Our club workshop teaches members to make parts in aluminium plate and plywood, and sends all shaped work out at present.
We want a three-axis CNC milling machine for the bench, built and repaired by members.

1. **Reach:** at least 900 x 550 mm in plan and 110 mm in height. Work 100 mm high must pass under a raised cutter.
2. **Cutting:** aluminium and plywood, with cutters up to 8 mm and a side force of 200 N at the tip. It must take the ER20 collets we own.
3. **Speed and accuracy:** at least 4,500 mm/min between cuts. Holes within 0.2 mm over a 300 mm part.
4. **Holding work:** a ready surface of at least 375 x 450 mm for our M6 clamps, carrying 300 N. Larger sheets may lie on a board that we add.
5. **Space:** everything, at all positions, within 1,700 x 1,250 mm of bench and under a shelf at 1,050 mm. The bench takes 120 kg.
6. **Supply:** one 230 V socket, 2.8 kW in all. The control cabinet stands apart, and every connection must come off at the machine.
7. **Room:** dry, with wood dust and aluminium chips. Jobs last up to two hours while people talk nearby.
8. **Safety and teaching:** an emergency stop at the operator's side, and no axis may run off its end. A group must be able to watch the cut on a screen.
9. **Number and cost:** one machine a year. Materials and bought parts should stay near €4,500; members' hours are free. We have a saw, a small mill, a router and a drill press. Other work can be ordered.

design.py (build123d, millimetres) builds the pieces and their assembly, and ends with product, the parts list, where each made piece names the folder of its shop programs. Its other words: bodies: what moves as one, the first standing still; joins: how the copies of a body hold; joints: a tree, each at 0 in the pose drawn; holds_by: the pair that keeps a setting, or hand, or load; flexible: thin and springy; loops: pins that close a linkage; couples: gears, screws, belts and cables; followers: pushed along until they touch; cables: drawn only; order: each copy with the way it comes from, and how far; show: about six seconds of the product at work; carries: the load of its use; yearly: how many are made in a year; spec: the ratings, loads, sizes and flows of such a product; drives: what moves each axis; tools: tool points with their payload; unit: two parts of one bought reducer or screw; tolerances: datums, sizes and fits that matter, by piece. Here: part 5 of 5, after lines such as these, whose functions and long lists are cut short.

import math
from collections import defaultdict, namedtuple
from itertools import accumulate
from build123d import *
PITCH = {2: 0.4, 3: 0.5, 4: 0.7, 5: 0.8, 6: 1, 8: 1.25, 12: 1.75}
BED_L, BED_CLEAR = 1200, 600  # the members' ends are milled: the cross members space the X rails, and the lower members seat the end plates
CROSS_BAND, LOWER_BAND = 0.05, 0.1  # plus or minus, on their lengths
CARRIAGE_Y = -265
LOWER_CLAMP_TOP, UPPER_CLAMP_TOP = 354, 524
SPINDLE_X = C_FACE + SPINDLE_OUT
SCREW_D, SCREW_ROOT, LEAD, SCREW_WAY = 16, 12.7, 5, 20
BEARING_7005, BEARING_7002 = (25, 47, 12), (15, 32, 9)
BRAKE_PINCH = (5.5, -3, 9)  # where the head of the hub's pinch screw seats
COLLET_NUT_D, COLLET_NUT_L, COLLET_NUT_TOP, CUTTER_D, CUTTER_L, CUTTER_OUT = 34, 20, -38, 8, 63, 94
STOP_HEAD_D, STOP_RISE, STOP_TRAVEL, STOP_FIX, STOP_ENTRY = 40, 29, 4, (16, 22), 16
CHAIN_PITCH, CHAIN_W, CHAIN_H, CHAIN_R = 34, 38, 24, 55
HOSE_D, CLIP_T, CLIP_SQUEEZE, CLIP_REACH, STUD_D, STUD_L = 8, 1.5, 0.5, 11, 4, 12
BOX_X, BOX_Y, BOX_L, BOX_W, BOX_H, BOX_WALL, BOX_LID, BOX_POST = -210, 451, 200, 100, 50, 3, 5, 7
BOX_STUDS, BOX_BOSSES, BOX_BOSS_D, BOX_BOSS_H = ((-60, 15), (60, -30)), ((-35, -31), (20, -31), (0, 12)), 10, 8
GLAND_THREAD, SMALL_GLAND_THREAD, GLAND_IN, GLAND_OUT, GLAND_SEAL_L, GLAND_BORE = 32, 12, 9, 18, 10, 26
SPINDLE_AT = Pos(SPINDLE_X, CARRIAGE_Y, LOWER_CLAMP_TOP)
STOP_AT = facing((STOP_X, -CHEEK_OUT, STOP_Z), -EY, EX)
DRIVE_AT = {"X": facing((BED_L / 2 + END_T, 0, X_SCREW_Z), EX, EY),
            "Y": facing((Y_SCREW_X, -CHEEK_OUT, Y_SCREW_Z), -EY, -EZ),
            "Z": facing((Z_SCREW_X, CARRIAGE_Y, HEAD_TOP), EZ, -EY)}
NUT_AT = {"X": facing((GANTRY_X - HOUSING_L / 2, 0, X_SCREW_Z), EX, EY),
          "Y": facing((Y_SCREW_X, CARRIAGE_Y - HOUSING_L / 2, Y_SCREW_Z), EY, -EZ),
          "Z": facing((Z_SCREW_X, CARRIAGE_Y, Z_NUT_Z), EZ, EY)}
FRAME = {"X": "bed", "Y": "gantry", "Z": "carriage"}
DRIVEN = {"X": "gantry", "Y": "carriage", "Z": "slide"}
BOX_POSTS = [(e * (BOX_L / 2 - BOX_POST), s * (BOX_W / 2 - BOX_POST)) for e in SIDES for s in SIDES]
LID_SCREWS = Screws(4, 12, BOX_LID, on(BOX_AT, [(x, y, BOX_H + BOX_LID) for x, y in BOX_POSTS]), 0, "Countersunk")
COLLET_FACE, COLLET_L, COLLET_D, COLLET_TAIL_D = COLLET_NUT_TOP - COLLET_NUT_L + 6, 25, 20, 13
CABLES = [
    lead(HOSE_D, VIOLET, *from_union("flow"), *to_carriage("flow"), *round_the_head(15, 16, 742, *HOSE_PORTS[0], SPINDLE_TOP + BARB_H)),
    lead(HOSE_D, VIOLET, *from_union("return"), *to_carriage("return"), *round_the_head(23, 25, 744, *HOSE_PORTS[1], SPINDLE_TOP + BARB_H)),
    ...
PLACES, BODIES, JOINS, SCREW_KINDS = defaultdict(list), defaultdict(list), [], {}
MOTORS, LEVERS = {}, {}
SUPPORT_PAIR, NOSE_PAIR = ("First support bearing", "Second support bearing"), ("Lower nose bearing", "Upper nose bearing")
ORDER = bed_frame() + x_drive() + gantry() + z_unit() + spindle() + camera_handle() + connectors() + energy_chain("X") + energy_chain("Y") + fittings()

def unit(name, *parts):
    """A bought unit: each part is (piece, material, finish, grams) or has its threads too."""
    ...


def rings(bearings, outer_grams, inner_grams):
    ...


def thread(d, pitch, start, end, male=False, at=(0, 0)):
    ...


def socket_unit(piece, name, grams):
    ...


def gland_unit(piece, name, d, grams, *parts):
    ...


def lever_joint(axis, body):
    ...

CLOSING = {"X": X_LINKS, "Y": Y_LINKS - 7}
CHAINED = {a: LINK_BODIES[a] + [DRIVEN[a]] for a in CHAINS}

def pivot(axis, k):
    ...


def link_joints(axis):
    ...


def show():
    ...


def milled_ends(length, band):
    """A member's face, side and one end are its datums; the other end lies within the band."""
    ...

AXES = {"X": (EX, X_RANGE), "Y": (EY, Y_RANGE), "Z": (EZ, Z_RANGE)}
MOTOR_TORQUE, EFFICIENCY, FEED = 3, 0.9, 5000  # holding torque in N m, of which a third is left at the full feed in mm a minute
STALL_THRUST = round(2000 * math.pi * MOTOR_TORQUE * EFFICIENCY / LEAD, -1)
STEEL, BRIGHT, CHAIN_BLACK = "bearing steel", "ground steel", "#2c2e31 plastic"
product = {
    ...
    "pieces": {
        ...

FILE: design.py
        **unit("slit clamp hub 20 x 12 with friction disc 28, bore 6.35, M3 pinch screw, for the motor brake",
               ("Brake hub", "steel", BRIGHT, 30, [{"male": False, "d": 3, "pitch": PITCH[3], "from": [BRAKE_PINCH[0], 0.4, BRAKE_PINCH[2]], "to": [BRAKE_PINCH[0], 7, BRAKE_PINCH[2]]}])),
        **unit("keyed six-pole in-line motor plug and socket, 6 A", ("Motor plug", "PA6", "black plastic", 6)),
        **unit("keyed and sealed two-pole in-line plug and socket, 3 A, on an adhesive base", ("Switch plug", "PA6", "black plastic", 1.5)),
        **unit("water-cooled spindle motor 80 x 212, ER20, 2.2 kW, 230 V three-phase, 8 A, 24000 rpm",
               ("Spindle housing", "stainless steel 304", "stainless steel", 1750), ("Spindle nose", "aluminium", "black paint", 210), ("Spindle cap", "aluminium", "black paint", 250),
               ("Spindle stator", "laminated steel", "grey steel", 950), ("Spindle windings", "copper", "copper", 650),
               ("Spindle rotor", "steel", BRIGHT, 1350, [thread(BEARING_7005[0], 1.5, COLLET_FACE, COLLET_NUT_TOP + 2, True)]), *rings(NOSE_PAIR, 45, 33), *rings(["Tail bearing"], 18, 12),
               ("Hose fitting", "brass", "nickel", 8), ("Spindle plug", "zinc", "nickel", 35), ("Earth stud", "brass", "nickel", 1)),
        **unit("slit clamp collet ER20 for an 8 shank, ISO 15488", ("Collet", "spring steel", BRIGHT, 35)),
        **unit("collet nut ER20, M25 x 1.5", ("Collet nut", "steel", "blackened steel", 70, [thread(BEARING_7005[0], 1.5, COLLET_NUT_TOP, COLLET_FACE - 1)])),
        **unit("carbide end mill 8 x 63, two flutes", ("Cutter", "tungsten carbide", "grey steel", 38)),
        **unit("USB endoscope camera 12 x 55, 5 V 1 W", ("Camera", "aluminium", "black paint", 20)),
        **unit("handle of the endoscope camera, with its gooseneck and USB socket", ("Camera handle", "ABS", "black plastic", 140)),
        **unit("rubber-lined saddle clip for 12 mm, two M4 holes", ("Handle saddle", "mild steel", "blackened steel", 6)),
        **unit("P-clip 8 mm, band 10 wide, nylon, M4", ("Gooseneck clip", "PA6", "white plastic", 0.8)),
        **unit("PVC insulating tape 19 wide, blue", ("Tape patch", "PVC", "#2468d0 plastic", 3)),
        **unit("PVC insulating tape 19 wide, red", ("Tape band", "PVC", "#d03a30 plastic", 2)),
        **unit("PVC insulating tape 10 wide, blue", ("Tape flag", "PVC", "#2468d0 plastic", 0.6)),
        **unit("sealed subminiature limit and home microswitch with lever, roller, 20 x 10, 3 A, IP67, moulded lead", ("Limit switch", "pbt", "black plastic", 1.6), ("Limit switch lever", "stainless steel 301", "stainless steel", 0.25)),
        **unit("emergency stop button in a low box 68 x 68 x 47, mushroom head 40, two NC contact blocks, 240 V 3 A",
               ("Stop box", "abs", "black plastic", 55), ("Stop lid", "abs", "#f0b800 plastic", 28), ("Stop collar", "pa6", "black plastic", 35), ("Stop button", "pa6", "#d8344a plastic", 14)),
        **unit(f"energy chain {CHAIN_W} x {CHAIN_H}, pitch {CHAIN_PITCH}, R{CHAIN_R}, closed back, with end brackets",
               ("Chain link", "PA6", CHAIN_BLACK, 10), ("Chain fixed end", "PA6", CHAIN_BLACK, 8), ("Chain moving end", "PA6", CHAIN_BLACK, 8)),
        "Clinch stud": {"bought": f"STUD M{STUD_D}x{STUD_L}", "finish": "zinc steel"},
        **unit("large or penny washer ISO7093 M5, 15 x 1, zinc steel", ("Foot washer", "mild steel", "zinc steel", 1.2)),
        **unit("bare ring terminal 4-6 mm2, M4", ("Earth lug", "copper, tinned", "tin", 1.6)),
        **unit("P-clip 4 mm, band 10 wide, rubber-lined steel, M4", ("Earth clip", "mild steel", "zinc steel", 3)),
        **unit("cable tie mount 25 x 25, adhesive", ("Tie mount", "PA6", "white plastic", 1.5)),
        **unit("cable tie 4 x 100, black", ("Tie tail", "PA6", "black plastic", 0.5)),
        **unit("cable tie 4 x 200, natural", ("Chain tie", "PA6", "white plastic", 0.7)),
        **unit("cable tie 4 x 140, natural", ("End tie", "PA6", "white plastic", 0.5)),
        **unit("cable tie 4 x 100, natural", ("Bundle tie", "PA6", "white plastic", 0.4)),
        **unit("cable tie 4 x 250, natural", ("Tower tie", "PA6", "white plastic", 0.8)),
        **unit("die-cast aluminium enclosure 200 x 100 x 55 with sealed lid, IP66",
               ("Connector box", "die-cast aluminium", "#a4a6a8 paint", 410, [thread(4, PITCH[4], BOX_H, BOX_H - LID_SCREWS.length, at=at) for at in BOX_POSTS]
                + [thread(4, PITCH[4], BOX_BOSS_H, 1, at=at) for at in BOX_BOSSES])),
        **unit("lid of the die-cast enclosure 200 x 100, with cord seal", ("Box lid", "die-cast aluminium", "#a4a6a8 paint", 170)),
        **socket_unit("Hose union", "bulkhead union M10 x 1 for 8 mm hose", 9),
        **socket_unit("Camera socket", "keyed round panel socket M8 x 1, four poles, for USB, 30 V 3 A", 4),
        **socket_unit("Stop socket", "round panel socket M12 x 1, B-coded, five poles, 60 V 4 A", 8),
        **socket_unit("Switch socket", "keyed round panel socket M14 x 1, six poles, 125 V 3 A", 10),
        **socket_unit("Motor socket", "keyed round panel socket M16 x 1, six poles, 125 V 5 A", 12),
        **socket_unit("Spindle socket", "keyed round panel socket M20 x 1, three poles and earth, 250 V 10 A", 18),
        **gland_unit("Chain gland", "brass cable gland M32 x 1.5 with a nine-hole insert, IP66", GLAND_THREAD, 65, ("Gland insert", "EPDM rubber", "black rubber", 5)),
        **gland_unit("Motor lead gland", "brass cable gland M12 x 1.5, cable 3 to 6.5 mm, closed on 6, IP68", SMALL_GLAND_THREAD, 12),
        **gland_unit("Earth lead gland", "brass cable gland M12 x 1.5, cable 3 to 6.5 mm, closed on 4, IP68", SMALL_GLAND_THREAD, 12),
    },
    "bodies": dict(BODIES),
    "joins": JOINS,
    "joints": [
        *[{"name": a, "type": "slide", "on": FRAME[a], "moves": DRIVEN[a], "at": list(NUT_AT[a].position), "axis": list(way), "range": span} for a, (way, span) in AXES.items()],
        *[{"name": f"{a} screw", "type": "hinge", "on": FRAME[a], "moves": f"{a} screw", "at": list(DRIVE_AT[a].position), "axis": list(way)} for a, (way, _) in AXES.items()],
        {"name": "spindle", "type": "hinge", "on": "slide", "moves": "spindle rotor", "at": list(SPINDLE_AT.position), "axis": [0, 0, -1]},
        lever_joint("X", "gantry"), lever_joint("Y", "carriage"), lever_joint("Z", "carriage"),
        {"name": "stop", "type": "slide", "on": "gantry", "moves": "stop button", "at": list(STOP_AT.position), "axis": [0, 1, 0], "range": [0, STOP_TRAVEL], "holds_by": ["Stop button-1", "Stop collar-1"]},
        *link_joints("X"), *link_joints("Y"),
    ],
    "loops": [{"between": CHAINED[a][k - 1:k + 1], **pivot(a, k)} for a, k in CLOSING.items()],
    "couples": [{"follows": f"{a} screw", "drive": a, "ratio": -360 / LEAD, "between": [f"{a} ball screw-1", f"{a} ball nut-1"], "unit": True} for a in AXES],
    "followers": [{"joint": f"{a} switch", "between": [LEVERS[a][1], *cams], "toward": -1} for a, cams in (("X", ["Ramp-1", "Ramp-2"]), ("Y", ["Y ramp-1", "Y ramp-2"]), ("Z", ["Plate C-1"]))],
    # No axis has an encoder. Without current the brake on its motor keeps Z up.
    "drives": [*[{"joint": a, "by": MOTORS[a], "rated": STALL_THRUST / 3, "peak": STALL_THRUST, "speed": round(FEED / 60, 1)} for a in AXES],
               {"joint": "spindle", "by": ["Spindle stator-1", "Spindle rotor-1"], "rated": 0.87, "peak": 1.3, "speed": 24000 * 6}],
    "tools": [{"on": "Cutter-1", "at": [SPINDLE_X, CARRIAGE_Y, LOWER_CLAMP_TOP - CUTTER_OUT], "payload_kg": 0.1}],
    "cables": CABLES,
    "order": ORDER,
    "show": show(),
    "tolerances": {"Cross member": milled_ends(BED_CLEAR, CROSS_BAND), "Lower member": milled_ends(BED_L, LOWER_BAND),
                   "together": [["Gantry plate", "Near cheek"], ["Gantry plate", "Far cheek"]]},
    "carries": [{"on": ["Fixture plate-1"], "newtons": 300}],
    "spec": {"grams": 95000,
             "volts": 230, "watts": 2800, "loads": [{"on": "Collet nut-1", "newtons": 200, "way": [1, 0, 0]}]},
}
